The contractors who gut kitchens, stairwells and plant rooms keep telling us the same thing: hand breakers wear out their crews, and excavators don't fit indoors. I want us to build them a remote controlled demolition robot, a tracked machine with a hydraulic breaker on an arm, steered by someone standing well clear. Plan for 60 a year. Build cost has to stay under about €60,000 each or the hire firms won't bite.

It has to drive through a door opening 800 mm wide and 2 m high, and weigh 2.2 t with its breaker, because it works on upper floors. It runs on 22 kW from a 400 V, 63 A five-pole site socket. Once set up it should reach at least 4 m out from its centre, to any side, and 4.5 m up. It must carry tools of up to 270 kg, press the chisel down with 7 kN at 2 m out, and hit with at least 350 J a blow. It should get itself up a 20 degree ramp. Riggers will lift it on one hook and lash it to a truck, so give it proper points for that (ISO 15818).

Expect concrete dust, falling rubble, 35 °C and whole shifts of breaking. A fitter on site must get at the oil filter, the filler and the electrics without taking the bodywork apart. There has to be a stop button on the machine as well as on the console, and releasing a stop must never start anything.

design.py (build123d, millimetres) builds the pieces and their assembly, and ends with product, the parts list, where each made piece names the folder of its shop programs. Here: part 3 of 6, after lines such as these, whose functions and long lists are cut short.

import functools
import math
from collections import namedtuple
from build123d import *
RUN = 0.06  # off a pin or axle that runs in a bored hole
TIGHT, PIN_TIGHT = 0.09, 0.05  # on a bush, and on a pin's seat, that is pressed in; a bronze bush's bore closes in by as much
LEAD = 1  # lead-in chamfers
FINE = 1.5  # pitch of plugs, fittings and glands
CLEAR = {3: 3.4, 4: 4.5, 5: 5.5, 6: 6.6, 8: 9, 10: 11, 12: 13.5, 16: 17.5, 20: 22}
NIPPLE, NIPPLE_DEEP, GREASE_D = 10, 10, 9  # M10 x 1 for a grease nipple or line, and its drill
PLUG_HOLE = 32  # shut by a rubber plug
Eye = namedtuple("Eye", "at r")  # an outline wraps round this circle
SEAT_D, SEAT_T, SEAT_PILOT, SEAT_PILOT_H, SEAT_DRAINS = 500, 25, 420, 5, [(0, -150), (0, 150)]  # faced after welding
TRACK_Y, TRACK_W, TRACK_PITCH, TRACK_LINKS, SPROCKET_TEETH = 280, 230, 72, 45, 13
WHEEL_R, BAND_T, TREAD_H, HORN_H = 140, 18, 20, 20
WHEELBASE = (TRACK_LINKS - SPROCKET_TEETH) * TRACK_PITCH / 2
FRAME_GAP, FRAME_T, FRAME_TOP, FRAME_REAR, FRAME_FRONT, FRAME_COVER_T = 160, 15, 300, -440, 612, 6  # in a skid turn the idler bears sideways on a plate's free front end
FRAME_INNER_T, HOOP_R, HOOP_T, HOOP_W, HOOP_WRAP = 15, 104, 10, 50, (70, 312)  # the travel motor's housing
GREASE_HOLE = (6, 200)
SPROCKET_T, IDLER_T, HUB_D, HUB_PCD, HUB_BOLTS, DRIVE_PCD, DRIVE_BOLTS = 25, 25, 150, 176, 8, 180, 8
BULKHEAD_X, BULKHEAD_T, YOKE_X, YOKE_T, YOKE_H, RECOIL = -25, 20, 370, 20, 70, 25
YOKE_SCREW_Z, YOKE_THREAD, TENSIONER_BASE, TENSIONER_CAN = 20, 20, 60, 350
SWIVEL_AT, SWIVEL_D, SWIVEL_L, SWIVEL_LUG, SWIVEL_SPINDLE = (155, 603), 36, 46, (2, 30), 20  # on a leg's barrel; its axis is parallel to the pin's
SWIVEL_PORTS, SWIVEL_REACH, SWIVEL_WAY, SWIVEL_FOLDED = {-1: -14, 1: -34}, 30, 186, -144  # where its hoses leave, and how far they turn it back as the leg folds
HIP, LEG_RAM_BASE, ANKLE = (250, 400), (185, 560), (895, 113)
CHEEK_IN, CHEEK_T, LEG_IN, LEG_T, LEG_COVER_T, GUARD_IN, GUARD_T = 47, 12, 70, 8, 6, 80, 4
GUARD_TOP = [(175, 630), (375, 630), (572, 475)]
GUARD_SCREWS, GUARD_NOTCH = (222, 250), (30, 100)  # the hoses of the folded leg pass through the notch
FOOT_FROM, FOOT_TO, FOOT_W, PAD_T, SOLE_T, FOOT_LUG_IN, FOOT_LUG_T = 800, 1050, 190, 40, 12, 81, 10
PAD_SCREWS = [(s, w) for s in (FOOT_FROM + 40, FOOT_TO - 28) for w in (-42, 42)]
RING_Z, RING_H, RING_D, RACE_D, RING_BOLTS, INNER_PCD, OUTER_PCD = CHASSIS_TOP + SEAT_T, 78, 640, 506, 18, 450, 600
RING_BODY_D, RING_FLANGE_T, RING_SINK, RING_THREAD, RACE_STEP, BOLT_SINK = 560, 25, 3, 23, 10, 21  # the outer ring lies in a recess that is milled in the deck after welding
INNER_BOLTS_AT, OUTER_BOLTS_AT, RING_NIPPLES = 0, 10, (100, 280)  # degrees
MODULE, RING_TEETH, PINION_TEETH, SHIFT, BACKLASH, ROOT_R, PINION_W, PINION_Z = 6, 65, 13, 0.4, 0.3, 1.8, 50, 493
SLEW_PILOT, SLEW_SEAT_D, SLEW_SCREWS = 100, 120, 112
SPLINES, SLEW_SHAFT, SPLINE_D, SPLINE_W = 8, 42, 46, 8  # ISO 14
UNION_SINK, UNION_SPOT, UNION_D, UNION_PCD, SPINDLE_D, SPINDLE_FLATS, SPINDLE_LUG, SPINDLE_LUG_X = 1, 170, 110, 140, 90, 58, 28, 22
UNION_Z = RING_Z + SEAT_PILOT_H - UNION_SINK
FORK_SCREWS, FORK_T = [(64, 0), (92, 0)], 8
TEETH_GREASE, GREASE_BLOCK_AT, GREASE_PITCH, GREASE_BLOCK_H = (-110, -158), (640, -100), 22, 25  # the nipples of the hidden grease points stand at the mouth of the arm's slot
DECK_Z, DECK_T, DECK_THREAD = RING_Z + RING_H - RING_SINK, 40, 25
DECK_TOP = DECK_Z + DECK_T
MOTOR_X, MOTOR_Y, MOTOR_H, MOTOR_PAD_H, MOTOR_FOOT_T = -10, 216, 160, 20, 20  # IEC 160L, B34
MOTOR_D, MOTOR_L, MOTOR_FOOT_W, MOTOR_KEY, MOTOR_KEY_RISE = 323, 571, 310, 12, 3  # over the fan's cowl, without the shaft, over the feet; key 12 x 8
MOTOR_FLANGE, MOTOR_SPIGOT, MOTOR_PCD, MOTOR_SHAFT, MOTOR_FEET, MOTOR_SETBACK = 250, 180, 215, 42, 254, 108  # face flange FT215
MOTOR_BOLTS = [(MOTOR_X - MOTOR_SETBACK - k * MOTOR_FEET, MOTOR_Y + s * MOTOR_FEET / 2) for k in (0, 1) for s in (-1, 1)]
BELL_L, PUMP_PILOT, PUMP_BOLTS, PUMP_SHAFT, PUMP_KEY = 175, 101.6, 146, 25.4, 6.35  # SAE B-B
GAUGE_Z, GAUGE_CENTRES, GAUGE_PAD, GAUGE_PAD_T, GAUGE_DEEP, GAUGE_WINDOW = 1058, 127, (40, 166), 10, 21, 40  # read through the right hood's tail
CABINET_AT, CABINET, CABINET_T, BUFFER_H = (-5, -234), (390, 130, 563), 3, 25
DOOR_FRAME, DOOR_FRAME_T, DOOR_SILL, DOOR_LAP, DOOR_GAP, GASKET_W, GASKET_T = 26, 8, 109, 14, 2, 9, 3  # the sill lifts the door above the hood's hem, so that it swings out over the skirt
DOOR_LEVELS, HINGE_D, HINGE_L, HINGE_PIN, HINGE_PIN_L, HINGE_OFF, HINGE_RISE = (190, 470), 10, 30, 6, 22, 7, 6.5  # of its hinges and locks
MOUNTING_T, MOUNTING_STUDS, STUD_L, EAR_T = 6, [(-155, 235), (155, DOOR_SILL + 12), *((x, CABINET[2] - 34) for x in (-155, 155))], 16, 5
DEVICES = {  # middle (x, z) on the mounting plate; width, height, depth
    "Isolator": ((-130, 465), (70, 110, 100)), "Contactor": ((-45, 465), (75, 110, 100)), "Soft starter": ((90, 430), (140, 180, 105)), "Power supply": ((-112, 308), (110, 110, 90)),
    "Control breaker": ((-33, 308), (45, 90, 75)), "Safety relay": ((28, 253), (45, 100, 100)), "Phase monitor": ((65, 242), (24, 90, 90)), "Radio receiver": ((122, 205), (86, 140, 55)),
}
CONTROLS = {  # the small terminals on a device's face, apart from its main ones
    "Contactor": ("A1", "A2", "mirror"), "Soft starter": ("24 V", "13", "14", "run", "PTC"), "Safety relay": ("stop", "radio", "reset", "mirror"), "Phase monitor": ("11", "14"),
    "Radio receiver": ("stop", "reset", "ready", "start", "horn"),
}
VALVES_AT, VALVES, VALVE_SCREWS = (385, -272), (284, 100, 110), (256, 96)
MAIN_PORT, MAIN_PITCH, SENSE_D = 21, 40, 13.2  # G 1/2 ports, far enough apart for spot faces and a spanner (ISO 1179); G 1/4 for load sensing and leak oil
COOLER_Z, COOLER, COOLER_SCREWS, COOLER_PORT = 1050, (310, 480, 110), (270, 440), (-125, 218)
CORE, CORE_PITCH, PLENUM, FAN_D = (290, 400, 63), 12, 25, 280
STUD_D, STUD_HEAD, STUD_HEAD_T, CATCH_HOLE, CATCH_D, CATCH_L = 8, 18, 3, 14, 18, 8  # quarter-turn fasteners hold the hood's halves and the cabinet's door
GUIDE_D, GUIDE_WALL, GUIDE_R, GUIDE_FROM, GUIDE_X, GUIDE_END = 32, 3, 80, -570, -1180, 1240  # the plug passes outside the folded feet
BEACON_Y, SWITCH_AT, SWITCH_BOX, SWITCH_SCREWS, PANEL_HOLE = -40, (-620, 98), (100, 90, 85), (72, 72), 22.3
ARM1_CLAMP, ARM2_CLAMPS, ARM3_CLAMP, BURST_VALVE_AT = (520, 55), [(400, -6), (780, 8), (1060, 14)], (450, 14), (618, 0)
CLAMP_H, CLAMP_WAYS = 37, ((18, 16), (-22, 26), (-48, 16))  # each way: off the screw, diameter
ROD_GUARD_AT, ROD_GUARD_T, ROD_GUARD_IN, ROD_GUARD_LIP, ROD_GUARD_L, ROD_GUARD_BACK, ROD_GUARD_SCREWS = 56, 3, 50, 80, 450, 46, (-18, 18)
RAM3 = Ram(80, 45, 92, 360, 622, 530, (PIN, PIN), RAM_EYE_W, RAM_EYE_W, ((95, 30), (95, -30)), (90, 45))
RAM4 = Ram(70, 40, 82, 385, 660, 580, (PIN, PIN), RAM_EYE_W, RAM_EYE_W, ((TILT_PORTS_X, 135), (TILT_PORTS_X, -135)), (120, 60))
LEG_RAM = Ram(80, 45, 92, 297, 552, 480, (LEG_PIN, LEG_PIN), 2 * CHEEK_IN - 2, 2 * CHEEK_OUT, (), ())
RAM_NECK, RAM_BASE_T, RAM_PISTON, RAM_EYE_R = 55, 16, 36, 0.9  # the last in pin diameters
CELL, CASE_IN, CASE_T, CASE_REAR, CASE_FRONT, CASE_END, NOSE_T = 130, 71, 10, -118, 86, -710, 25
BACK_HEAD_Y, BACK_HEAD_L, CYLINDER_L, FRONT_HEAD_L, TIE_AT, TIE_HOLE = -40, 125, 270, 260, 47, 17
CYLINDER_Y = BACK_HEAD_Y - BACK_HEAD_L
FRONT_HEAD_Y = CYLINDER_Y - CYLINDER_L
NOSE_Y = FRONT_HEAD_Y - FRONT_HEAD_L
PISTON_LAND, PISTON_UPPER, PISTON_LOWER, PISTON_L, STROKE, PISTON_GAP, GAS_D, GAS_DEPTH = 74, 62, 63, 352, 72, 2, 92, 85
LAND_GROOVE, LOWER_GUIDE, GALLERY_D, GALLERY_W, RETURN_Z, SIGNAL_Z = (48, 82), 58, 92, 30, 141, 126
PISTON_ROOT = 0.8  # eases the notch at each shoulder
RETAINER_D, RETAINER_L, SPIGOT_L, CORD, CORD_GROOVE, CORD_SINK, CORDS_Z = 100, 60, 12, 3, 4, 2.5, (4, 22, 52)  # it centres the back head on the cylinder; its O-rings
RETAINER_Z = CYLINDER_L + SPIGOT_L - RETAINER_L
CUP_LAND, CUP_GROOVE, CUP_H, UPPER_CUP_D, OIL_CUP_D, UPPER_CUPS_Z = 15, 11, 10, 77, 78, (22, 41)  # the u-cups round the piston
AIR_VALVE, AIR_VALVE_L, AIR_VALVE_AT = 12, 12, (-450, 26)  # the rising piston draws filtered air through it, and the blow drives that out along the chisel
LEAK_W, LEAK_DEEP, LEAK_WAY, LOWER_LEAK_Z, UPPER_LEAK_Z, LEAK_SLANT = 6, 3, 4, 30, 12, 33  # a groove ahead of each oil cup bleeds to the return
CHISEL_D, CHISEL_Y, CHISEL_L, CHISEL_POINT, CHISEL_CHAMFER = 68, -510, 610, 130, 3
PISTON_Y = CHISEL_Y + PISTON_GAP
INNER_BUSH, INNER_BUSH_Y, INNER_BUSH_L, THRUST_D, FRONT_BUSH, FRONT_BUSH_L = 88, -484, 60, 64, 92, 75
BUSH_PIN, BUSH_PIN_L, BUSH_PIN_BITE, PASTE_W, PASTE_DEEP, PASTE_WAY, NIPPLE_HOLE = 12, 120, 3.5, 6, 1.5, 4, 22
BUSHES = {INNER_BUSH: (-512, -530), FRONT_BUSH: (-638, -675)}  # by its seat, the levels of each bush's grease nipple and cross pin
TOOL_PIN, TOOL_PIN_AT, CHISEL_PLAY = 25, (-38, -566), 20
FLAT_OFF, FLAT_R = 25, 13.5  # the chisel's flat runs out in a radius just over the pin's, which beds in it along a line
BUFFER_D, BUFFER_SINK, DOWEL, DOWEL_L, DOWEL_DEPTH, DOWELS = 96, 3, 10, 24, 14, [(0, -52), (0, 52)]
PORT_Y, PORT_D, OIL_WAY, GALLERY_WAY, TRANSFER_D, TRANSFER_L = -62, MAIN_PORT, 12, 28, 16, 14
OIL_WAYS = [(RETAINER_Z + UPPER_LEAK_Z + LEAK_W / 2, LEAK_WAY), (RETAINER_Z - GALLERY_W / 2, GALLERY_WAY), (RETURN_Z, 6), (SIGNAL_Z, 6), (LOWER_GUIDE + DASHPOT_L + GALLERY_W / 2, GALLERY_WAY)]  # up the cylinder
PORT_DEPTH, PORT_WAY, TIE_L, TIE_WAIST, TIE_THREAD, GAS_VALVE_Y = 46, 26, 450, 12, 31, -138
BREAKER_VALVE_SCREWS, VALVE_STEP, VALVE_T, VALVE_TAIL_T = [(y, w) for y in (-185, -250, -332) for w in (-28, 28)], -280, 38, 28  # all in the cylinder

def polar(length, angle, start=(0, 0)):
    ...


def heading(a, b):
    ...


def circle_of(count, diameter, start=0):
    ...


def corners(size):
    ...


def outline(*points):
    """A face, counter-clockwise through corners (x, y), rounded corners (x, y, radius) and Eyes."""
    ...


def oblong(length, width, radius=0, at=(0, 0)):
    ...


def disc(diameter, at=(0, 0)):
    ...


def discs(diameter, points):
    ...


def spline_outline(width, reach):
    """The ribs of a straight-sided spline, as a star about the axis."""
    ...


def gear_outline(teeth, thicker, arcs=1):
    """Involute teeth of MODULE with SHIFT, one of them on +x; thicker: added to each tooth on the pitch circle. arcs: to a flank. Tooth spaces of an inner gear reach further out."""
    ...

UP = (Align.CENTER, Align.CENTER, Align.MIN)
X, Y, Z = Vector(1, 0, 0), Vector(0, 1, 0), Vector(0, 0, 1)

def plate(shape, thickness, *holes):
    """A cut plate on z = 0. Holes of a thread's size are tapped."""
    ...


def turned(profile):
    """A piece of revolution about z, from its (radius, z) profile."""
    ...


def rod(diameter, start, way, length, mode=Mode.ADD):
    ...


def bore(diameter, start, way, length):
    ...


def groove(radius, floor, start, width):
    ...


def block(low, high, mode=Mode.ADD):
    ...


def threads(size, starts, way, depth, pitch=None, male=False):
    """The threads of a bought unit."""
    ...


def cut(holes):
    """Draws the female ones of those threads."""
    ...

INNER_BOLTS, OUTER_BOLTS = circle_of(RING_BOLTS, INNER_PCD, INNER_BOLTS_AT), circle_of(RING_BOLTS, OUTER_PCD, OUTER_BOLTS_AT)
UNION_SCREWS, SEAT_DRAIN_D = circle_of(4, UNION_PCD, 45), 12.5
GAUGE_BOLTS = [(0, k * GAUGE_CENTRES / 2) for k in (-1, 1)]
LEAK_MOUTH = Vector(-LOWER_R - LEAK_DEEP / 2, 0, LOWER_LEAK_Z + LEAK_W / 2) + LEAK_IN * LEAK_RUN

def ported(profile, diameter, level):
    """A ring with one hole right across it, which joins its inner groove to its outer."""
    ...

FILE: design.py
def piston_profile():
    lower, land, upper = ((d - RUN) / 2 for d in (PISTON_LOWER, PISTON_LAND, PISTON_UPPER))
    low, top, (start, end) = FRONT_HEAD_Y + LOWER_GUIDE - PISTON_Y, FRONT_HEAD_Y + RETAINER_Z - STROKE - PISTON_Y, LAND_GROOVE
    return [(0, 0), (lower - 3, 0), (lower, 3), (lower, low - PISTON_ROOT), (lower + PISTON_ROOT, low), (land, low), *groove(land, land - 3, low + start, end - start), (land, top),
            (upper + PISTON_ROOT, top), (upper, top + PISTON_ROOT), (upper, PISTON_L - 2), (upper - 2, PISTON_L), (0, PISTON_L)]


def make_piston():
    return turned(piston_profile())


BUSH_BORE, INNER_BUSH_FOOT = CHISEL_D + 0.4, INNER_BUSH_Y - INNER_BUSH_L


def bush_grooves(seat, foot):
    """Outside, going up: the cross pin's groove and the paste's. Inside, going down: the paste's. They run all round, so the bush needs no clocking."""
    a, b, (paste, pin) = BUSH_BORE / 2, (seat + TIGHT) / 2, (y - foot for y in BUSHES[seat])
    outside = groove(b, seat / 2 - BUSH_PIN_BITE - 0.2, pin - BUSH_PIN / 2 - 0.2, BUSH_PIN + 0.4) + groove(b, seat / 2 - PASTE_DEEP, paste - PASTE_W / 2, PASTE_W)
    return outside, groove(a, a + PASTE_DEEP, paste - PASTE_W / 2, PASTE_W)[::-1]


def inner_bush_profile():
    """Its lip takes the thrust of the chisel's chamfer."""
    a, b, lip, (outside, inside) = BUSH_BORE / 2, (INNER_BUSH + TIGHT) / 2, THRUST_D / 2, bush_grooves(INNER_BUSH, INNER_BUSH_FOOT)
    cone = lambda r: (r, CHISEL_Y + CHISEL_PLAY - CHISEL_CHAMFER + CHISEL_D / 2 - r - INNER_BUSH_FOOT)
    return [(a + LEAD, 0), (b - LEAD, 0), (b, LEAD), *outside, (b, INNER_BUSH_L - LEAD), (b - LEAD, INNER_BUSH_L), (lip + LEAD, INNER_BUSH_L), (lip, INNER_BUSH_L - LEAD), cone(lip), cone(a), *inside, (a, LEAD)]


def make_inner_bush():
    return ported(inner_bush_profile(), PASTE_WAY, BUSHES[INNER_BUSH][0] - INNER_BUSH_FOOT)


def front_bush_profile():
    a, b, (outside, inside) = BUSH_BORE / 2, (FRONT_BUSH + TIGHT) / 2, bush_grooves(FRONT_BUSH, NOSE_Y)
    return [(a + 2, -25), (b + 3, -25), (b + 5, -23), (b + 5, 0), (b, 0), *outside, (b, FRONT_BUSH_L - LEAD), (b - LEAD, FRONT_BUSH_L), (a + LEAD, FRONT_BUSH_L), (a, FRONT_BUSH_L - LEAD), *inside, (a, -23)]


def make_front_bush():
    return ported(front_bush_profile(), PASTE_WAY, BUSHES[FRONT_BUSH][0] - NOSE_Y)


def chisel_profile():
    r = CHISEL_D / 2
    return [(0, -CHISEL_L), (4, -CHISEL_L), (r, CHISEL_POINT - CHISEL_L), (r, -CHISEL_CHAMFER), (r - CHISEL_CHAMFER, 0), (0, 0)]


FLAT_FROM = CHISEL_Y - TOOL_PIN_AT[1] + math.sqrt((FLAT_R - (TOOL_PIN - RUN) / 2) ** 2 - (FLAT_OFF + FLAT_R + TOOL_PIN_AT[0]) ** 2)  # below the chisel's top, as it hangs on the pin
FLAT_L = CHISEL_PLAY + 2


def make_chisel():
    with BuildPart() as part:
        add(turned(chisel_profile()))
        with BuildSketch(Plane.XZ):
            with Locations((-FLAT_OFF - FLAT_R, -FLAT_FROM - FLAT_L / 2)):
                SlotCenterToCenter(FLAT_L, 2 * FLAT_R, rotation=90)
        extrude(amount=CHISEL_D / 2, both=True, mode=Mode.SUBTRACT)
    return part.part


def tool_pin_profile():
    r, e = (TOOL_PIN - RUN) / 2, CASE_IN + CASE_T / 2 - 0.5
    return [(0, -e), (r - 2, -e), (r, 2 - e), (r, e - 2), (r - 2, e), (0, e)]


def make_tool_pin():
    return turned(tool_pin_profile())


# ---------------------------------------------------------------- bought: fasteners and seals
HEX = {8: (13, 5.3), 10: (16, 6.4), 12: (18, 7.5), 16: (24, 10), 20: (30, 12.5)}  # across flats, head height
CAP = {3: 5.5, 4: 7, 5: 8.5, 6: 10, 8: 13, 10: 16, 12: 18, 16: 24}
SOCKET = {3: 2.5, 4: 3, 5: 4, 6: 5, 8: 6, 10: 8, 12: 10, 16: 14}
BUTTON = {5: (9.5, 2.75, 3), 6: (10.5, 3.3, 4), 8: (14, 4.4, 5), 10: (17.5, 5.5, 6)}


def hexagon(flats, start, height, mode=Mode.ADD):
    extrude(outline(*circle_of(6, flats / math.cos(math.pi / 6))).moved(Pos(0, 0, start)), height, dir=Z, mode=mode)


@functools.cache
def make_bolt(size, length):
    with BuildPart() as part:
        hexagon(HEX[size][0], 0, HEX[size][1])
        rod(size, (0, 0, 0), -Z, length)
    return part.part


@functools.cache
def make_cap_screw(size, length):
    with BuildPart() as part:
        rod(CAP[size], (0, 0, 0), Z, size)
        hexagon(SOCKET[size], size / 2, size / 2, Mode.SUBTRACT)
        rod(size, (0, 0, 0), -Z, length)
    return part.part


@functools.cache
def make_button_screw(size, length):
    across, high, key = BUTTON[size]
    with BuildPart() as part:
        Cylinder(across / 2, high, align=UP)
        fillet(part.edges().sort_by(Axis.Z)[-1], 0.8 * high)
        hexagon(key, 0.4 * high, high, Mode.SUBTRACT)
        rod(size, (0, 0, 0), -Z, length)
    return part.part


LOCK_NUT = {6: (10, 5.2, 7), 8: (13, 6.8, 9.2), 16: (24, 14.1, 19.1)}  # across flats, height of the hexagon, and with the nylon ring


def make_lock_nut(size):
    flats, height, whole = LOCK_NUT[size]
    with BuildPart() as part:
        hexagon(flats, 0, height)
        rod(0.9 * flats, (0, 0, 0), Z, whole)
        bore(size, (0, 0, 0), Z, whole)
    return part.part


def make_quarter_turn_catch():
    """Pressed in from behind the panel, which lies on z = 0."""
    bore_r, shank = STUD_D / 2 + 0.05, (CATCH_HOLE + PIN_TIGHT) / 2
    return turned([(bore_r, -CATCH_L), (CATCH_D / 2, -CATCH_L), (CATCH_D / 2, 0), (shank, 0), (shank, 3), (shank - 0.5, 3.5), (bore_r, 3.5)])


def make_quarter_turn_stud(grip):
    with BuildPart() as part:
        Cylinder(STUD_HEAD / 2, STUD_HEAD_T, align=UP)
        chamfer(part.edges().sort_by(Axis.Z)[-1], 1.5)
        rod(STUD_D, (0, 0, 0), -Z, grip + CATCH_L)  # its cross pin, and the cam and spring in the catch, are left out
        hexagon(5, -1, STUD_HEAD_T + 1, Mode.SUBTRACT)
    return part.part


def make_hinge_pin():
    """The lower half of a lift-off hinge; its foot, toward +y, is welded to the frame."""
    with BuildPart() as part:
        rod(HINGE_D, (0, 0, 0), -Z, HINGE_L)
        block((-3, 0, -HINGE_L), (3, HINGE_RISE, 0))
        rod(HINGE_PIN, (0, 0, 0), Z, HINGE_PIN_L)
    return part.part


def make_hinge_socket():
    """The upper half; its foot, toward +x, is welded to the door's edge."""
    with BuildPart() as part:
        rod(HINGE_D, (0, 0, 0), Z, HINGE_L)
        block((0, -2, 0), (HINGE_OFF, HINGE_RISE - DOOR_GAP, HINGE_L))
        bore(HINGE_PIN + 0.1, (0, 0, 0), Z, HINGE_PIN_L + 2)
    return part.part


def make_weld_stud():
    return turned([(0, 0), (3.75, 0), (3.75, 1), (2.7, 1), (2.7, 2), (3, 2), (3, STUD_L), (0, STUD_L)])


def make_ring(outside, inside, thickness):
    return plate(disc(outside), thickness, disc(inside))


def make_o_ring(inside):
    with BuildPart() as part:
        Torus((inside + CORD) / 2, CORD / 2)
    return part.part


def make_grommet(hole, panel):
    """The panel lies on z = 0."""
    a, b, c, lip = hole / 2 - 4, hole / 2, hole / 2 + min(4, hole / 10), 2.2
    return turned([(a, -lip), (c, -lip), (c, 0), (b, 0), (b, panel), (c, panel), (c, panel + lip), (a, panel + lip)])


def make_guide_bush():
    seat = GUIDE_D / 2 - GUIDE_WALL
    return turned([(seat - 2, -20), (seat, -20), (seat, 0), (seat + 2, 0), (seat + 2, 3), (seat, 3), (seat - 2, 0)])


def make_screw_plug():
    with BuildPart() as part:
        rod(21, (0, 0, 0), Z, 3)
        rod(16, (0, 0, 0), -Z, 12)
        hexagon(8, -4.5, 7.5, Mode.SUBTRACT)
    return part.part


def make_oil_plug():
    with BuildPart() as part:
        rod(NIPPLE, (0, 0, 0), -Z, 8)
        hexagon(5, -4, 4, Mode.SUBTRACT)
    return part.part


def make_hole_plug():
    """Its rim lies on z = 0."""
    r = PLUG_HOLE / 2
    return turned([(0, 0), (r - 3, 0), (r - 3, -9), (r - 1, -9), (r + 0.3, -6), (r + 0.3, -2), (r, 0), (r + 4, 0), (r + 3, 2.5), (0, 2.5)])


def make_v_ring():
    """It is stretched onto its shaft, and its lip is pressed on z = 0."""
    r = SPINDLE_D / 2
    return turned([(r - 1, -9), (r + 6, -9), (r + 6, -4.5), (r + 2.5, -4), (r + 7, -1), (r + 6.5, 0.7), (r + 5, 0.7), (r - 1, -4)])


WASHER = {6: (12, 1.6, 6.4), 8: (16, 1.6, 8.4), 16: (30, 3, 17)}  # outside, thickness, hole


def make_washer(size):
    outside, thickness, inside = WASHER[size]
    return plate(disc(outside), thickness, disc(inside))


EXTERNAL_CIRCLIP_T = 1.5  # ring thickness
EXTERNAL_CIRCLIP_LUG = 5.6  # height of the lugs, across the ring
EXTERNAL_CIRCLIP_B = 3.9  # ring's width opposite the gap
EXTERNAL_CIRCLIP_HOLE = 2.5  # plier holes
EXTERNAL_CIRCLIP_WIDE = 5.0  # width of a lug, along the ring
EXTERNAL_CIRCLIP_GROOVE = 33  # groove diameter
EXTERNAL_CIRCLIP_GAP = 5.0  # gap between the lugs, fitted

def make_external_circlip_ring():
    inner = EXTERNAL_CIRCLIP_GROOVE / 2  # it sits on the groove's floor
    across = EXTERNAL_CIRCLIP_GAP / 2 + EXTERNAL_CIRCLIP_WIDE / 2  # from the middle to a plier hole
    with BuildPart() as ring:
        with BuildSketch() as flat:
            with Locations((0, 0.2 * EXTERNAL_CIRCLIP_B)):
                Circle(inner + 0.8 * EXTERNAL_CIRCLIP_B)  # off centre: the ring thins towards its lugs
            with Locations((-across, -0.6 * inner), (across, -0.6 * inner)):
                Rectangle(EXTERNAL_CIRCLIP_WIDE, inner + EXTERNAL_CIRCLIP_LUG, align=(Align.CENTER, Align.MAX))
            Circle(inner + EXTERNAL_CIRCLIP_LUG, mode=Mode.INTERSECT)
            Circle(inner, mode=Mode.SUBTRACT)
            Rectangle(EXTERNAL_CIRCLIP_GAP, inner + 2 * EXTERNAL_CIRCLIP_LUG, align=(Align.CENTER, Align.MAX), mode=Mode.SUBTRACT)
            fillet(flat.vertices(), 0.15 * EXTERNAL_CIRCLIP_B)
            down = math.sqrt((inner + EXTERNAL_CIRCLIP_LUG - EXTERNAL_CIRCLIP_HOLE) ** 2 - across**2)
            with Locations((-across, -down), (across, -down)):
                Circle(EXTERNAL_CIRCLIP_HOLE / 2, mode=Mode.SUBTRACT)  # for the pliers
        extrude(amount=EXTERNAL_CIRCLIP_T)
    return ring.part


NIPPLE_THREAD, NIPPLE_FLATS, NIPPLE_HEAD = 5.5, 11, 6.5  # DIN 71412: length of the thread, hexagon, the bead that the coupler grips


def make_grease_nipple():
    body, bead = 3, NIPPLE_HEAD / 2
    with BuildPart() as nipple:
        rod(NIPPLE, (0, 0, 0), -Z, NIPPLE_THREAD)
        chamfer(nipple.edges().group_by(Axis.Z)[0], 0.6)
        with BuildSketch():
            RegularPolygon(NIPPLE_FLATS / 2, 6, major_radius=False, rotation=30)  # a flat faces +x
        extrude(amount=body)
        with BuildSketch(Plane((0, 0, body), x_dir=X, z_dir=-Y)):  # half the head
            Polygon((0, 0), (3, 0), (2.45, 1.4), (2.45, 2.8), (bead, 3.8), (bead, 4.9), (1.6, 7.5), (0, 7.5), align=None)
        revolve(axis=Axis.Z)
        with Locations((0, 0, body + 7.5)):
            Cylinder(1, 1, mode=Mode.SUBTRACT)
            with Locations((0, 0, -0.9)):
                Sphere(0.9)  # the ball that closes it
        bore(2.5, Z * -NIPPLE_THREAD, Z, NIPPLE_THREAD + body)
    return nipple.part


GREASE_POINTS, GREASE_BLOCK_W, GREASE_OUTLET_Z = [(0, k * GREASE_PITCH) for k in (-1, 0, 1)], 30, 8
GREASE_THREADS = threads(NIPPLE, [(*p, GREASE_BLOCK_H) for p in GREASE_POINTS], -Z, NIPPLE_DEEP, 1)


def make_grease_block():
    with BuildPart() as part:
        add(plate(oblong(GREASE_BLOCK_W, 5 * GREASE_PITCH, 3), GREASE_BLOCK_H, *discs(CLEAR[8], [(0, k * 2 * GREASE_PITCH) for k in (-1, 1)])))
        cut(GREASE_THREADS)
        for _, y in GREASE_POINTS:
            bore(4, (0, y, GREASE_BLOCK_H), -Z, GREASE_BLOCK_H - GREASE_OUTLET_Z + 3)
            bore(8, (-GREASE_BLOCK_W / 2, y, GREASE_OUTLET_Z), X, GREASE_BLOCK_W / 2 + 3)
    return part.part


SHAFT_SEAL_D = 35  # shaft diameter
SHAFT_SEAL_OD = 52  # outer diameter, of the housing's bore
SHAFT_SEAL_W = 7  # width
SHAFT_SEAL_DUST = 1  # dust lips: 0 for type A, 1 for type AS


def make_shaft_seal_seal():
    r, h, w = SHAFT_SEAL_D / 2, (SHAFT_SEAL_OD - SHAFT_SEAL_D) / 2, SHAFT_SEAL_W  # h is the room between shaft and housing
    ring = [(0.93, 0), (1, 0.1), (1, 0.9), (0.93, 1), (0.76, 1), (0.72, 0.95), (0.72, 0.28)]
    # the lip touches the shaft at 0.72 of the width: steep (45 deg) on the oil side, shallow (25 deg) on the air side
    lip = [(0.3, 0.28), (0.25, 0.42), (0.3, 0.56), (0.3, 0.76), (0.36, 0.8), (0.36, 0.88), (0.3, 0.95), (0.23, 0.95), (0, 0.72), (0.205, 0.28), (0.22, 0)]
    with BuildPart() as seal:
        with BuildSketch(Plane.XZ):
            with BuildLine():
                Polyline(*[(r + a * h, b * w) for a, b in ring], *[(r + a * w, b * w) for a, b in lip], close=True)
            make_face()
            with Locations((r + 0.34 * w, 0.66 * w)):
                Circle(0.07 * w)  # the garter spring, in its groove, a little to the air side of the edge
            if SHAFT_SEAL_DUST:
                with BuildLine():
                    Polyline(*[(r + a * w, b * w) for a, b in [(0.25, 0.02), (0.25, 0.2), (0, 0.1), (0, 0.04)]], close=True)
                make_face()
        revolve(axis=Axis.Z)
    return seal.part


SQUEEZE = 0.14  # of a seal's section: its lip is drawn so far into what it runs on


def make_seal(inside, outside, height):
    a, b = inside / 2, outside / 2
    return turned([(a, 0), (b, 0), (b, height), (a, height), (a - SQUEEZE * (b - a), 0.7 * height), (a - SQUEEZE * (b - a), 0.3 * height)])


def make_u_cup(inside, outside, height=CUP_H):
    """Its lips open upward, toward the pressure."""
    a, wide = inside / 2, (outside - inside) / 2
    section = [(0, 0), (1, 0), (1, 1), (0.8, 1), (0.65, 0.3), (0.3, 0.3), (0.1, 1), (-SQUEEZE, 1), (-SQUEEZE, 0.8), (0, 0.5)]
    return turned([(a + u * wide, v * height) for u, v in section])


def make_air_valve():
    with BuildPart() as part:
        rod(AIR_VALVE, (0, 0, 0), -Z, AIR_VALVE_L)
        hexagon(6, -4, 4, Mode.SUBTRACT)
        bore(5, (0, 0, 0), -Z, AIR_VALVE_L)  # its filter and ball are left out
    return part.part


def make_top_buffer():
    return plate(disc(BUFFER_D), BUFFER_SINK - BACK_HEAD_Y + 2, disc(30))


def make_pin(diameter, length):
    with BuildPart() as part:
        rod(diameter, (0, 0, 0), -Z, length)
    return part.part


def make_dowel(diameter, length):
    r, lead = diameter / 2, diameter / 10
    return turned([(0, 0), (r - lead, 0), (r, lead), (r, length - lead), (r - lead, length), (0, length)])


TIE_ENDS = (TIE_THREAD - 3, 32)  # the threads in the front head and under the nut


def make_tie_rod():
    """Its top is at z = 0."""
    (low, top), waist = TIE_ENDS, TIE_WAIST / 2
    return turned([(0, -TIE_L), (8, -TIE_L), (8, low - TIE_L), (waist, low + 6 - TIE_L), (waist, -top - 6), (8, -top), (8, 0), (0, 0)])


Gland = namedtuple("Gland", "flats high thread cables nut_flats nut")
GLAND = {16: Gland(19, 23, 8, (4.5, 10), 22, 5), 20: Gland(25, 27, 9, (7, 13), 26, 6), 32: Gland(36, 35, 10, (11, 21), 41, 7)}


def make_gland(size):
    gland = GLAND[size]
    with BuildPart() as part:
        hexagon(gland.flats, 0, 0.6 * gland.high)
        rod(gland.flats - 1, (0, 0, 0), Z, gland.high)
        rod(size, (0, 0, 0), -Z, gland.thread)
        bore(gland.cables[1], (0, 0, -gland.thread), Z, gland.high + gland.thread)
    return part.part


def make_gland_nut(size):
    with BuildPart() as part:
        hexagon(GLAND[size].nut_flats, 0, GLAND[size].nut)
        bore(size, (0, 0, 0), Z, GLAND[size].nut)
    return part.part


# ---------------------------------------------------------------- bought: hydraulics
def eye_nipple(ram, end):
    """The spot face on the base eye (0) or the rod eye (1), z outward."""
    way = Vector(polar(1, ram.nipples[end]))
    return Plane(X * end * ram.closed + way * (RAM_EYE_R * ram.pins[end] - 1), x_dir=Z, z_dir=way)


def eye_threads(ram, end):
    return threads(NIPPLE, [(seat := eye_nipple(ram, end)).origin], -seat.z_dir, NIPPLE_DEEP, 1) if ram.nipples else []


def ram_eye(ram, end, width):
    x, pin, neck = end * ram.closed, ram.pins[end], (1 - 2 * end) * RAM_NECK
    rod(2 * RAM_EYE_R * pin, (x, 0, -width / 2), Z, width)
    block((min(x, x + neck), -0.45 * ram.rod, -25), (max(x, x + neck), 0.45 * ram.rod, 25))
    bore(pin + 0.1, (x, 0, -width / 2), Z, width)
    if ram.nipples:
        seat = eye_nipple(ram, end)
        bore(16, seat.origin, seat.z_dir, 2)
        bore(4, seat.origin, -seat.z_dir, pin / 2)
        cut(eye_threads(ram, end))


def port_way(turn):
    return Y.rotate(Axis.X, turn)


def make_barrel(ram):
    """Pinned at the origin, the rod toward +x; the ports' pads hold the load-holding valves."""
    with BuildPart() as part:
        rod(ram.tube, (RAM_NECK, 0, 0), X, ram.barrel - RAM_NECK)
        chamfer(part.edges().filter_by(GeomType.CIRCLE), 3)
        for x, turn in ram.ports:
            rod(34, (x, 0, 0), port_way(turn), ram.tube / 2 + 16)
            bore(16.7, Vector(x, 0, 0) + port_way(turn) * (ram.tube / 2 + 4), port_way(turn), 12)
        if ram in (RAM3, RAM4):  # the rod's guard slides over this pad
            block((ram.barrel - 28, 0, -15), (ram.barrel - 4, ROD_GUARD_AT - 0.5, 15))
        if ram is LEG_RAM:
            saddle = [(GUARD_SCREWS[0] - 18, LEG_RAM_BASE[1]), (GUARD_SCREWS[1] + 16, LEG_RAM_BASE[1] - 20), (GUARD_SCREWS[1] + 16, SADDLE_Z), (GUARD_SCREWS[0] - 18, SADDLE_Z)]
            extrude(LEG_TO_RAM * outline(*saddle), 38, dir=Z, both=True)
            cut(SADDLE_THREADS)
            axis, (near, far) = (LEG_TO_RAM * Pos(*SWIVEL_AT)).position, SWIVEL_LUG  # the oil comes in by the swivel's spindle
            extrude(LEG_TO_RAM * Pos(0, 0, near) * outline(Eye(SWIVEL_AT, SWIVEL_D / 2), (saddle[0][0], LEG_RAM_BASE[1] + 20), (saddle[0][0], SADDLE_Z - 2)), far - near, dir=Z)
            rod(SWIVEL_SPINDLE, axis + Z * near, -Z, SWIVEL_L - 3)
            rod(SWIVEL_SPINDLE + 6, axis + Z * (near - SWIVEL_L + 3), Z, 4)
        ram_eye(ram, 0, ram.base_w)
        bore(ram.bore, (RAM_NECK + RAM_BASE_T, 0, 0), X, RAM_PISTON + ram.stroke)
        bore(ram.rod + 0.1, (RAM_NECK + RAM_BASE_T, 0, 0), X, ram.barrel)
    return part.part


LEG_RAM_ANGLE, SADDLE_Z = heading(LEG_RAM_BASE, ANKLE), GUARD_TOP[0][1] - GUARD_T
LEG_TO_RAM = (Pos(*LEG_RAM_BASE) * Rot(0, 0, LEG_RAM_ANGLE)).inverse()
SADDLE_THREADS = threads(10, [(LEG_TO_RAM * Pos(s, SADDLE_Z)).position for s in GUARD_SCREWS], -Y.rotate(Axis.Z, -LEG_RAM_ANGLE), 20)


def make_leg_swivel():
    """The housing that turns on the barrel's spindle; its two hose ends point to +x. Its seals and galleries are left out"""
    a, b, top = SWIVEL_SPINDLE / 2 + 0.05, SWIVEL_D / 2, SWIVEL_LUG[0] - 1
    low, collar = top - SWIVEL_L, SWIVEL_LUG[0] - SWIVEL_L + 3
    body = turned([(0, low), (b - 2, low), (b, low + 2), (b, top), (a, top), (a, collar + 4.1), (a + 3, collar + 4.1), (a + 3, collar - 0.1), (0, collar - 0.1)])
    with BuildPart() as part:
        add(body)
        for w in SWIVEL_PORTS.values():
            rod(17, (SWIVEL_REACH, 0, w), -X, SWIVEL_REACH - b + 3)
            bore(13.2, (SWIVEL_REACH, 0, w), -X, 10)
    return part.part


def guard_threads(ram):
    return threads(8, [(ram.closed - ROD_GUARD_BACK - 16, ROD_GUARD_AT, w) for w in ROD_GUARD_SCREWS], -Y, 18)


def make_rod(ram):
    """Drawn closed."""
    with BuildPart() as part:
        rod(ram.bore - 0.1, (RAM_NECK + RAM_BASE_T, 0, 0), X, RAM_PISTON)
        rod(ram.rod, (RAM_NECK + RAM_BASE_T, 0, 0), X, ram.closed - RAM_NECK - RAM_BASE_T - 0.8 * ram.pins[1])
        ram_eye(ram, 1, ram.eye_w)
        if ram in (RAM3, RAM4):  # a pad for the rod's guard
            block((ram.closed - ROD_GUARD_BACK - 30, 0, -29), (ram.closed - ROD_GUARD_BACK - 2, ROD_GUARD_AT, 29))
            cut(guard_threads(ram))
    return part.part


DRIVE_Z = -FRAME_GAP / 2  # in the frame of a track's middle plane, z outward
DRIVE_THREADS = threads(10, [(*p, DRIVE_Z) for p in circle_of(DRIVE_BOLTS, DRIVE_PCD, 22.5)], Z, 17)
HUB_THREADS = threads(10, [(*p, -SPROCKET_T / 2) for p in circle_of(HUB_BOLTS, HUB_PCD)], -Z, 17.5)


DRIVE_PORTS, DRIVE_DRAIN = {row: (18 * row, -10, -150) for row in (-1, 1)}, (0, 40, -150)


def make_travel_motor():
    body = turned([(0, -150), (62, -150), (68, -144), (68, DRIVE_Z - FRAME_INNER_T), (HUB_D / 2, DRIVE_Z - FRAME_INNER_T), (HUB_D / 2, DRIVE_Z), (102, DRIVE_Z), (102, DRIVE_Z + 17), (76, DRIVE_Z + 17), (76, -31), (45, -31), (45, 30), (58, 30), (58, 50), (0, 50)])
    with BuildPart() as part:
        add(body)
        cut(DRIVE_THREADS)
        for p in DRIVE_PORTS.values():
            bore(16.7, p, Z, 12)
        bore(SENSE_D, DRIVE_DRAIN, Z, 12)
    return part.part


def make_travel_hub():
    a, face = 45.05, -SPROCKET_T / 2
    body = turned([(a, -30.9), (100, -30.9), (100, face), (HUB_D / 2, face), (HUB_D / 2, 78), (HUB_D / 2 - 12, 92), (0, 92), (0, 50.1), (58.1, 50.1), (58.1, 29.9), (a, 29.9)])
    with BuildPart() as part:
        add(body)
        cut(HUB_THREADS)
        for x in (-36, 36):  # oil plugs
            bore(16, (x, 0, 92), -Z, 3)
    return part.part


TENSIONER_L, SPRING_SEAT = YOKE_X - BULKHEAD_X, (TENSIONER_CAN - 35, TENSIONER_CAN - 15)
TENSIONER_THREADS, TENSIONER_ROD_THREADS = threads(16, [(0, 0, 0)], Z, 24), threads(16, [(0, 0, TENSIONER_L)], -Z, 24)


def make_tensioner():
    """Grease through the valve on its -x side pushes the can out and tightens the track. The can holds the recoil spring, set above the 24 kN that driving in reverse puts on the idler."""
    low, high = SPRING_SEAT
    body = turned([(0, 0), (30, 0), (30, TENSIONER_BASE), (50, TENSIONER_BASE), (50, TENSIONER_CAN), (22.05, TENSIONER_CAN), (22.05, high), (42.05, high), (42.05, low - RECOIL), (0, low - RECOIL)])
    with BuildPart() as part:
        add(body)
        rod(17, Z * (GREASE_HOLE[0] - BULKHEAD_X), -X, 56)
        rod(NIPPLE_HEAD, Z * (GREASE_HOLE[0] - BULKHEAD_X), -X, 66)
        cut(TENSIONER_THREADS)
    return part.part


def make_tensioner_rod():
    low, high = SPRING_SEAT
    with BuildPart() as part:
        add(turned([(0, low), (42, low), (42, high), (22, high), (22, TENSIONER_L), (0, TENSIONER_L)]))
        cut(TENSIONER_ROD_THREADS)
    return part.part


def make_track():
    """Drawn from the sprocket's axis: a cord-reinforced band with windows for the teeth, guide horns and staggered lugs."""
    pitch_r = SPROCKET_TEETH * TRACK_PITCH / (2 * math.pi)

    def at(links):
        run, half = links * TRACK_PITCH % (TRACK_LINKS * TRACK_PITCH), math.pi * pitch_r
        lap, run = divmod(run, half + WHEELBASE)
        return Pos(WHEELBASE / 2, 0) * Rot(0, 0, 180 * lap) * Pos(max(run - half, 0) - WHEELBASE / 2, 0) * Rot(0, 0, math.degrees(min(run, half) / pitch_r))

    prism = lambda base, tip, low, high, z, depth: Solid.extrude(outline((-base, low), (base, low), (tip, high), (-tip, high)).moved(Pos(0, 0, z)), Z * depth)
    outer = WHEEL_R + BAND_T
    with BuildPart() as part:
        with BuildSketch():
            with Locations((WHEELBASE / 2, 0)):
                SlotCenterToCenter(WHEELBASE, 2 * outer)
                SlotCenterToCenter(WHEELBASE, 2 * WHEEL_R, mode=Mode.SUBTRACT)
        extrude(amount=TRACK_W / 2, both=True)
        add([at(k + shift) * prism(21, 13, outer - 4, outer + TREAD_H, z, TRACK_W / 2 - 19) for k in range(TRACK_LINKS) for shift, z in ((0, 18), (0.5, 1 - TRACK_W / 2))])
        add([at(k + 0.5) * prism(7, 13, WHEEL_R - HORN_H, WHEEL_R + 3, z, 16) for k in range(TRACK_LINKS) for z in (17, -33)])
        add([at(k) * prism(21, 21, WHEEL_R - 5, outer + 2, -15, 30) for k in range(TRACK_LINKS)], mode=Mode.SUBTRACT)
    return part.part


PAD_THREADS = threads(10, [(s, w, PAD_T) for s, w in PAD_SCREWS], -Z, 16)


def make_foot_pad():
    with BuildPart() as part:
        add(plate(oblong(FOOT_TO - FOOT_FROM, FOOT_W, 20, ((FOOT_FROM + FOOT_TO) / 2, 0)), PAD_T))
        chamfer(part.edges().group_by(Axis.Z)[0], 5)
        cut(PAD_THREADS)
    return part.part


RING_NIPPLES_AT = [Vector(*polar(RING_BODY_D / 2, a), 32) for a in RING_NIPPLES]
RING_THREADS = [t for a, p in zip(RING_NIPPLES, RING_NIPPLES_AT) for t in threads(NIPPLE, [p], polar(-1, a), NIPPLE_DEEP, 1)]


def make_ring_inner():
    r, top = RACE_D / 2, RING_H - RACE_STEP
    body = turned([(150, SEAT_PILOT_H + 1), (SEAT_PILOT / 2, SEAT_PILOT_H + 1), (SEAT_PILOT / 2, 0), (r - 1, 0), (r - 1, 26), (r + 10, 37), (r - 1, 48), (r - 1, top), (150, top)])
    with BuildPart() as part:
        add(body)
        extrude(Rot(0, 0, -90) * gear_outline(RING_TEETH, BACKLASH), top, dir=Z, mode=Mode.SUBTRACT)
        add([Solid.make_cylinder(d / 2, top, Plane((*p, z))) for p in INNER_BOLTS for d, z in ((CLEAR[16], 0), (26, top - BOLT_SINK))], mode=Mode.SUBTRACT)
    return part.part


def make_ring_outer():
    """Its flange is bolted to the deck from below, where a spanner reaches every bolt."""
    r, flange = RACE_D / 2, RING_H - RING_FLANGE_T
    body = turned([(r - 0.9, RACE_STEP), (RING_BODY_D / 2, RACE_STEP), (RING_BODY_D / 2, flange), (RING_D / 2, flange), (RING_D / 2, RING_H), (r - 0.9, RING_H), (r - 0.9, 48), (r + 10.1, 37), (r - 0.9, 26)])
    with BuildPart() as part:
        add(body)
        add([Solid.make_cylinder(CLEAR[16] / 2, RING_H, Plane((*p, 0))) for p in OUTER_BOLTS], mode=Mode.SUBTRACT)
        cut(RING_THREADS)
    return part.part


SLEW_PORTS, SLEW_DRAIN, SLEW_COLLAR = {row: (row * MAIN_PITCH / 2, -40, 278) for row in (-1, 1)}, (-25, 25, 278), SPLINE_D + 8


def make_slew_motor():
    with BuildPart() as part:
        add(plate(oblong(138, 138, 14), 18, *discs(CLEAR[12], corners((SLEW_SCREWS, SLEW_SCREWS)))))
        rod(SLEW_PILOT - RUN, (0, 0, 0), -Z, DECK_T)  # the output's taper roller bearings
        rod(126, (0, 0, 18), Z, 110)  # disc brake
        rod(112, (0, 0, 128), Z, 150)  # gerotor
        block((-40, -70, 215), (40, 0, 278))  # cross-port reliefs
        for p in SLEW_PORTS.values():
            bore(MAIN_PORT, p, -Z, 14)
        bore(SENSE_D, SLEW_DRAIN, -Z, 12)
        bore(SLEW_COLLAR + 0.1, (0, 0, -DECK_T), Z, DECK_T + 60)
        bore(70.1, (0, 0, 39.9), Z, 20.2)
    return part.part


SLEW_END = PINION_Z - DECK_TOP
SLEW_SHAFT_THREADS = threads(10, [(0, 0, SLEW_END)], Z, 22)


def make_slew_shaft():
    r = (SLEW_SHAFT - RUN) / 2
    body = turned([(0, SLEW_END), (r, SLEW_END), (r, SLEW_END + PINION_W), (SLEW_COLLAR / 2, SLEW_END + PINION_W), (SLEW_COLLAR / 2, 40), (35, 40), (35, 60), (0, 60)])
    with BuildPart() as part:
        add(body)
        extrude(Pos(0, 0, SLEW_END) * outline(*spline_outline(SPLINE_W - RUN, SPLINE_D / 2 - 0.4)), PINION_W, dir=Z)
        cut(SLEW_SHAFT_THREADS)
    return part.part


UNION_LOW, UNION_TOP, SLIP_RING_TOP = -125, 324, 354  # from its flange
HOUSING_PORTS, SPINDLE_PORTS = [(22, k * MAIN_PITCH / 2, UNION_LOW) for k in (-1, 1)], [(SPINDLE_D / 2, 0, 263 + k * MAIN_PITCH) for k in (0, 1)]
HOUSING_SENSE, HOUSING_DRAINS = (-42, 0, UNION_LOW), {side: (-20, side * 24, UNION_LOW) for side in (-1, 1)}
SPINDLE_SENSE, SPINDLE_DRAIN = ((k * 16, -SPINDLE_FLATS / 2, SPINDLE_PORTS[1][2]) for k in (1, -1))
SLIP_RING_LEAD = (0, -SPINDLE_FLATS / 2 + 1, SLIP_RING_TOP - 14)


def make_union_housing():
    body = turned([(0, UNION_LOW), (UNION_D / 2, UNION_LOW), (UNION_D / 2, 0), (82, 0), (82, 15), (35.05, 15), (35.05, -84.9), (42.1, -84.9), (42.1, -100.1), (0, -100.1)])
    with BuildPart() as part:
        add(body)
        for p in UNION_SCREWS:
            bore(CLEAR[10], (*p, 0), Z, 15)
        for p, diameter in [*((p, MAIN_PORT) for p in HOUSING_PORTS), *((p, SENSE_D) for p in (HOUSING_SENSE, *HOUSING_DRAINS.values()))]:
            bore(diameter, p, Z, 14)
    return part.part


def make_union_spindle():
    """Flats let it stand between the deck's webs; the fork drives it by a lug."""
    r, deck, ring = SPINDLE_D / 2, DECK_TOP - UNION_Z, -SLIP_RING_LEAD[1]
    body = turned([(0, -100), (42, -100), (42, -85), (35, -85), (35, 15.1), (r, 15.1), (r, UNION_TOP), (ring, UNION_TOP), (ring, SLIP_RING_TOP), (0, SLIP_RING_TOP)])
    with BuildPart() as part:
        add(body)
        for side in (-1, 1):
            block((-r, side * (SPINDLE_FLATS / 2 + 10) - 10, deck - 2), (r, side * (SPINDLE_FLATS / 2 + 10) + 10, UNION_TOP), Mode.SUBTRACT)
            block((SPINDLE_LUG_X, side * (SPINDLE_LUG / 2 + 10) - 10, deck - 2), (r, side * (SPINDLE_LUG / 2 + 10) + 10, deck + FORK_T + 4), Mode.SUBTRACT)
        for p in SPINDLE_PORTS:
            bore(MAIN_PORT, p, -X, 14)
        for p in (SPINDLE_SENSE, SPINDLE_DRAIN):
            bore(SENSE_D, p, Y, 12)
    return part.part


BELL_FLANGE_T, BELL_SCREWS = 16, circle_of(4, MOTOR_PCD, 45)  # the power unit is drawn from the motor's flange, z toward the pump, y up
TERMINAL_BOX, MOTOR_ENTRIES = ((-80, 120, -250), (80, 245, -90)), {32: (-80, 200, -200), 16: (-80, 200, -135)}
MOTOR_THREADS = threads(12, [(*p, 0) for p in BELL_SCREWS], -Z, 22) + [t for size, p in MOTOR_ENTRIES.items() for t in threads(size, [p], X, 12, FINE)]


def make_motor_stator():
    cowl, frame, flange, spigot = MOTOR_D / 2, 132, MOTOR_FLANGE / 2, MOTOR_SPIGOT / 2
    body = turned([(0, -MOTOR_L), (cowl - 25, -MOTOR_L), (cowl, 25 - MOTOR_L), (cowl, -440), (frame, -440), (frame, -60), (flange, -40), (flange, 0), (spigot, 0), (spigot, 4), (spigot - 10, 4), (spigot - 10, 0),
                   (22.55, 0), (22.55, -79.9), (85.5, -79.9), (85.5, -400.1), (0, -400.1)])
    front, rear = 20 - MOTOR_SETBACK, -20 - MOTOR_SETBACK - MOTOR_FEET
    with BuildPart() as part:
        add(body)
        add([Rot(0, 0, a) * Solid.make_box(33, 6, 365, Plane((frame - 5, -3, -435))) for a in [*range(-15, 46, 12), *range(135, 196, 12), *range(-102, -77, 12)]])  # fins
        block(*TERMINAL_BOX)
        for side in (-1, 1):
            block((side * (MOTOR_FOOT_W / 2 - 35) - 35, -MOTOR_H, rear), (side * (MOTOR_FOOT_W / 2 - 35) + 35, MOTOR_FOOT_T - MOTOR_H, front))
            block((side * 95 - 10, -MOTOR_H, rear), (side * 95 + 10, -70, front))
        for x, y in MOTOR_BOLTS:
            bore(14.5, (y - MOTOR_Y, -MOTOR_H, x - MOTOR_X), Y, MOTOR_FOOT_T)
        cut(MOTOR_THREADS)
    return part.part


KEY_TOP = MOTOR_SHAFT / 2 + MOTOR_KEY_RISE


def make_motor_rotor():
    body = turned([(0, -400), (85, -400), (85, -80), (22.5, -80), (22.5, 0), (MOTOR_SHAFT / 2, 0), (MOTOR_SHAFT / 2, 110), (0, 110)])
    with BuildPart() as part:
        add(body)
        block((-MOTOR_KEY / 2, 0, 10), (MOTOR_KEY / 2, KEY_TOP, 100))
    return part.part


SET_SCREW_AT = (0, KEY_TOP + 12, 60)
COUPLING_THREADS = threads(8, [(0, 42, SET_SCREW_AT[2])], -Y, 42 - KEY_TOP - 0.3)


def make_coupling():
    body = turned([(MOTOR_SHAFT / 2, 35), (42, 35), (42, 85), (52, 85), (52, 135), (34, 135), (34, BELL_L - 10), (PUMP_SHAFT / 2, BELL_L - 10), (PUMP_SHAFT / 2, 125), (0, 125), (0, 110), (MOTOR_SHAFT / 2, 110)])
    with BuildPart() as part:
        add(body)
        block((-MOTOR_KEY / 2, 0, 35), (MOTOR_KEY / 2, KEY_TOP + 0.3, 110), Mode.SUBTRACT)
        block((-PUMP_KEY / 2, 0, 125), (PUMP_KEY / 2, PUMP_SHAFT / 2 + 3, BELL_L), Mode.SUBTRACT)
        cut(COUPLING_THREADS)
    return part.part


BELL_THREADS = threads(12, [(0, k * PUMP_BOLTS / 2, BELL_L) for k in (-1, 1)], -Z, 22)


def make_bell_housing():
    a = MOTOR_SPIGOT / 2 + 0.05
    body = turned([(a, 0), (MOTOR_FLANGE / 2, 0), (MOTOR_FLANGE / 2, BELL_FLANGE_T), (96, BELL_FLANGE_T), (92, BELL_L - 22), (92, BELL_L), (PUMP_PILOT / 2 + 0.05, BELL_L), (PUMP_PILOT / 2 + 0.05, BELL_L - 22), (83, BELL_L - 22), (86, 6), (a, 6)])
    with BuildPart() as part:
        add(body)
        for p in BELL_SCREWS:
            bore(CLEAR[12], (*p, 0), Z, BELL_FLANGE_T)
        cut(BELL_THREADS)
    return part.part


PUMP_L, PUMP_PORT_Z = 205, BELL_L + 98
PUMP_SENSE, PUMP_LEAK = (40, 100, BELL_L + 180), (0, 56, BELL_L + 42)


def make_pump_body():
    with BuildPart() as part:
        extrude(Pos(0, 0, BELL_L) * outline(Eye((0, -PUMP_BOLTS / 2), 16), Eye((0, 0), 62), Eye((0, PUMP_BOLTS / 2), 16), Eye((0, 0), 62)), 16, dir=Z)
        rod(PUMP_PILOT, (0, 0, BELL_L), -Z, 9)
        rod(112, (0, 0, BELL_L), Z, 70)
        extrude(Pos(0, 0, BELL_L + 60) * oblong(150, 122, 30), PUMP_L - 60, dir=Z)
        block((15, 55, BELL_L + 95), (60, 100, BELL_L + PUMP_L - 5))  # load-sensing and power regulator
        for k in (-1, 1):
            bore(CLEAR[12], (0, k * PUMP_BOLTS / 2, BELL_L), Z, 16)
        bore(40, (-75, 0, PUMP_PORT_Z), X, 20)
        bore(27, (-30, 61, PUMP_PORT_Z), -Y, 16)
        bore(SENSE_D, PUMP_SENSE, -Y, 12)
        bore(21, PUMP_LEAK, -Y, 14)
        bore(PUMP_SHAFT + 0.1, (0, 0, BELL_L - 9), Z, 80)
        bore(80.2, (0, 0, BELL_L + 69.9), Z, 60.2)
    return part.part


def make_pump_shaft():
    with BuildPart() as part:
        rod(PUMP_SHAFT, (0, 0, 126), Z, BELL_L - 56)
        rod(80, (0, 0, BELL_L + 70), Z, 60)
        block((-PUMP_KEY / 2, 0, 128), (PUMP_KEY / 2, PUMP_SHAFT / 2 + 2.8, 160))  # its key
    return part.part


SECTIONS_X = [36 * k - 90 for k in range(6)]
VALVE_FOOT, VALVE_END, VALVE_PLUG, BREAKER_SECTION = 14, 125, (VALVES[0] / 2 + 9, 0, 68), 4
VALVE_SENSE = {end: (end * VALVE_END, 38, 80) for end in (-1, 1)}


def make_valve_block(for_breaker):
    """Inlet, six proportional sections with two coils each, and end plate."""
    long, wide, high = VALVES
    with BuildPart() as part:
        block((-long / 2, -wide / 2 - 8, 0), (long / 2, wide / 2 + 8, VALVE_FOOT))
        block((-113, -wide / 2, 0), (113, wide / 2, high - 30))
        for x in SECTIONS_X:
            block((x - 17, -wide / 2, 0), (x + 17, wide / 2, high))
            for side in (-1, 1):
                rod(30, (x, side * wide / 2, 45), Y * side, 26)
                bore(16.7, (x, side * 24, high), -Z, 12)
        for side in (-1, 1):
            block((side * VALVE_END - 17, -38, 0), (side * VALVE_END + 17, 38, high))
            for k in (-1, 1):
                bore(MAIN_PORT, (side * VALVE_END, k * MAIN_PITCH / 2, high), -Z, 14)
            bore(SENSE_D, VALVE_SENSE[side], -Y, 12)
            if for_breaker:  # that section's own pressure limiter and port relief valve
                rod(20, (SECTIONS_X[BREAKER_SECTION], side * wide / 2, 88), Y * side, 22)
        block((long / 2 - 2, -13, 42), (long / 2 + 18, 13, VALVE_PLUG[2]))  # the plug of its coils and pressure sensor
        for p in corners(VALVE_SCREWS):
            bore(CLEAR[10], (*p, 0), Z, VALVE_FOOT)
    return part.part


def make_return_filter():
    with BuildPart() as part:
        extrude(outline(Eye((-56, 0), 12), Eye((0, 0), 50), Eye((56, 0), 12), Eye((0, 0), 50)), 8, dir=Z)
        rod(90, (0, 0, 0), Z, 58)
        rod(80, (0, 0, 0), -Z, 210)
        bore(27, (0, 45, 33), -Y, 16)
        for x in (-56, 56):
            bore(CLEAR[8], (x, 0, 0), Z, 8)
    return part.part


def make_breather():
    return turned([(0, -10), (10, -10), (10, 0), (16, 0), (16, 14), (28, 14), (28, 48), (22, 54), (0, 54)])


LEAK_OUTLET = (0, 22, 24)


def make_leak_elbow():
    with BuildPart() as part:
        rod(16, (0, 0, 0), -Z, 10)
        hexagon(22, 0, 8)
        rod(20, (0, 0, 8), Z, LEAK_OUTLET[2] + 4)
        rod(18, LEAK_OUTLET, -Y, LEAK_OUTLET[1])
        bore(10, (0, 0, -10), Z, LEAK_OUTLET[2] + 16)
        bore(8, LEAK_OUTLET, -Y, LEAK_OUTLET[1])
    return part.part


def make_level_gauge():
    with BuildPart() as part:
        add(plate(oblong(34, GAUGE_CENTRES + 34, 12), GAUGE_DEEP, *discs(12.5, GAUGE_BOLTS)))
        extrude(Pos(0, 0, GAUGE_DEEP) * oblong(16, GAUGE_CENTRES - 40, 6), 2, dir=-Z, mode=Mode.SUBTRACT)  # its glass
    return part.part


def make_gauge_bolt():
    """Hollow: the oil reaches the glass through it."""
    with BuildPart() as part:
        hexagon(17, 0, 6)
        rod(12, (0, 0, 0), -Z, GAUGE_DEEP + GAUGE_PAD_T)
        bore(5, Z * -8, -Z, GAUGE_DEEP + GAUGE_PAD_T)
    return part.part


def make_tank_switch():
    return turned([(0, -260), (6, -260), (6, -10), (8, -10), (8, 0), (14, 0), (14, 40), (0, 40)])


COOLER_THREADS = threads(8, [(*p, 0) for p in corners(COOLER_SCREWS)], Z, 16)
COOLER_INLET, COOLER_OUTLET = ((COOLER_PORT[0], k * COOLER_PORT[1], COOLER[2]) for k in (1, -1))
FAN_END = COOLER[2] + 68


def make_cooler():
    wide, high, deep = COOLER
    with BuildPart() as part:
        Box(wide, high, deep, align=UP)
        Box(*CORE[:2], PLENUM, align=UP, mode=Mode.SUBTRACT)
        with GridLocations(1, CORE_PITCH, 1, CORE[1] // CORE_PITCH):  # air ways through the core
            Box(CORE[0], CORE_PITCH - 4, deep - 2, align=UP, mode=Mode.SUBTRACT)
        with Locations((0, 0, PLENUM + CORE[2])):  # the fan's shroud, ring and motor
            Box(*CORE[:2], deep - 2 - PLENUM - CORE[2], align=UP, mode=Mode.SUBTRACT)
        rod(FAN_D + 16, (0, 0, deep), Z, 45)
        bore(FAN_D + 4, (0, 0, deep - 2), Z, 47)
        rod(90, (0, 0, FAN_END), -Z, 40)
        block((-FAN_D / 2 - 5, -6, deep + 37), (FAN_D / 2 + 5, 6, deep + 45))
        add([Rot(0, 0, 360 * k / 7) * Pos(FAN_D / 2 - 55, 0, deep + 20) * Rot(30, 0, 0) * Solid.make_box(106, 44, 2, Plane((-53, -22, -1))) for k in range(7)])
        rod(80, (0, 0, deep + 6), Z, 24)
        for p in (COOLER_INLET, COOLER_OUTLET):
            bore(27, p, -Z, 14)
        cut(COOLER_THREADS)
    return part.part


def make_buffer():
    with BuildPart() as part:
        rod(30, (0, 0, 0), Z, BUFFER_H)
        rod(8, (0, 0, 0), -Z, 20)
        bore(8, (0, 0, BUFFER_H), -Z, 11)
    return part.part


def make_hose_clamp():
    with BuildPart() as part:
        block((-16, -62, 0), (16, 32, CLAMP_H))
        bore(CLEAR[8], (0, 0, 0), Z, CLAMP_H)
        for y, d in CLAMP_WAYS:
            bore(d + 0.5, (-16, y, CLAMP_H / 2), X, 32)
    return part.part


def make_burst_valve():
    with BuildPart() as part:
        block((-22, -48, 0), (22, 46, CLAMP_H))
        bore(CLEAR[8], (0, 0, 0), Z, CLAMP_H)
        for y, _ in CLAMP_WAYS[::2]:
            for side in (-1, 1):
                bore(16.7, (side * 22, y + ARM3_CLAMP[1], CLAMP_H / 2), X * -side, 12)
    return part.part

def make_breaker_valve():
    """The changeover spool in its manifold, drawn in the breaker's frame. Its face seals all lie on the cylinder; it stands clear of the back head, and meets that by two sealed tubes."""
    x, mouth = -CELL / 2, FRONT_HEAD_Y + LEAK_MOUTH.Z
    with BuildPart() as part:
        block((x - VALVE_T, VALVE_STEP, -42), (x, PORT_Y + 14, 42))
        block((x - 0.5, CYLINDER_Y - 2, -42), (x, PORT_Y + 14, 42), Mode.SUBTRACT)
        extrude(outline((x, mouth - 10), (x, VALVE_STEP), (x - VALVE_TAIL_T, VALVE_STEP), (x - VALVE_TAIL_T, mouth + 35), (x - 16, mouth - 10)), 36, dir=Z, both=True)
        rod(40, (x - VALVE_T + 10, VALVE_STEP + 20, 0), Y, 170)
        for y, w in BREAKER_VALVE_SCREWS:
            bore(CLEAR[8], (x, y, w), -X, VALVE_T)
        for y, diameter in [*((FRONT_HEAD_Y + z, d) for z, d in OIL_WAYS), (mouth, LEAK_WAY)]:
            bore(diameter, (x, y, 0), -X, 13)
        for side in (-1, 1):
            rod(TRANSFER_D - RUN, (x - 1, PORT_Y, side * PORT_WAY), X, TRANSFER_L + 1)
            bore(OIL_WAY, (x + TRANSFER_L, PORT_Y, side * PORT_WAY), -X, TRANSFER_L + 13)
    return part.part


def make_elbow():
    """Adjustable, G 1/2; its outlet points to +x."""
    with BuildPart() as part:
        rod(PORT_D, (0, 0, 0), -Z, 14)
        hexagon(27, 0, 10)
        rod(26, (0, 0, 10), Z, ELBOW_H + 3)
        rod(26, (0, 0, ELBOW_H), X, 30)
        bore(12, (0, 0, -14), Z, ELBOW_H + 20)
        bore(12, (0, 0, ELBOW_H), X, 30)
    return part.part


ELBOW_H, ELBOW_TURN = 90, 125


# ---------------------------------------------------------------- bought: electrics
def control_terminal(name, mark):
    (wide, _, deep), marks = DEVICES[name][1], CONTROLS[name]
    return ((marks.index(mark) - (len(marks) - 1) / 2) * wide / len(marks), 0, deep)


def make_device(name):
    """A panel unit on z = 0, with a mounting ear and a row of main terminals at each end, and its control terminals on its face."""
    wide, high, deep = DEVICES[name][1]
    with BuildPart() as part:
        Box(wide, high, 0.7 * deep, align=UP)
        Box(wide, 0.6 * high, deep, align=UP)
        Box(min(wide, 30), high + 28, EAR_T, align=UP)
        for side in (-1, 1):
            bore(CLEAR[5], (0, side * (high / 2 + 7), 0), Z, EAR_T)
            for k in (-1, 0, 1):
                bore(min(wide / 5, 10), (k * wide / 3.4, side * high / 2, 0.5 * deep), Y * -side, 10)
        for mark in CONTROLS.get(name, ()):
            bore(4, control_terminal(name, mark), -Z, 8)
    return part.part


SWITCH_THREADS = threads(5, [(*p, 0) for p in corners(SWITCH_SCREWS)], -Z, 12)
SWITCH_ENTRIES = [(20, y, -SWITCH_BOX[2] - 25) for y in (-22, 22)]


def make_main_switch():
    """In its box, which hangs under z = 0; the supply enters and leaves by the two glands below."""
    with BuildPart() as part:
        extrude(oblong(*SWITCH_BOX[:2], 6), SWITCH_BOX[2], dir=-Z)
        for p in SWITCH_ENTRIES:
            rod(36, p, Z, 25)
            bore(21, p, Z, 20)
        bore(20.1, (0, 0, 0), -Z, 20)
        cut(SWITCH_THREADS)
    return part.part
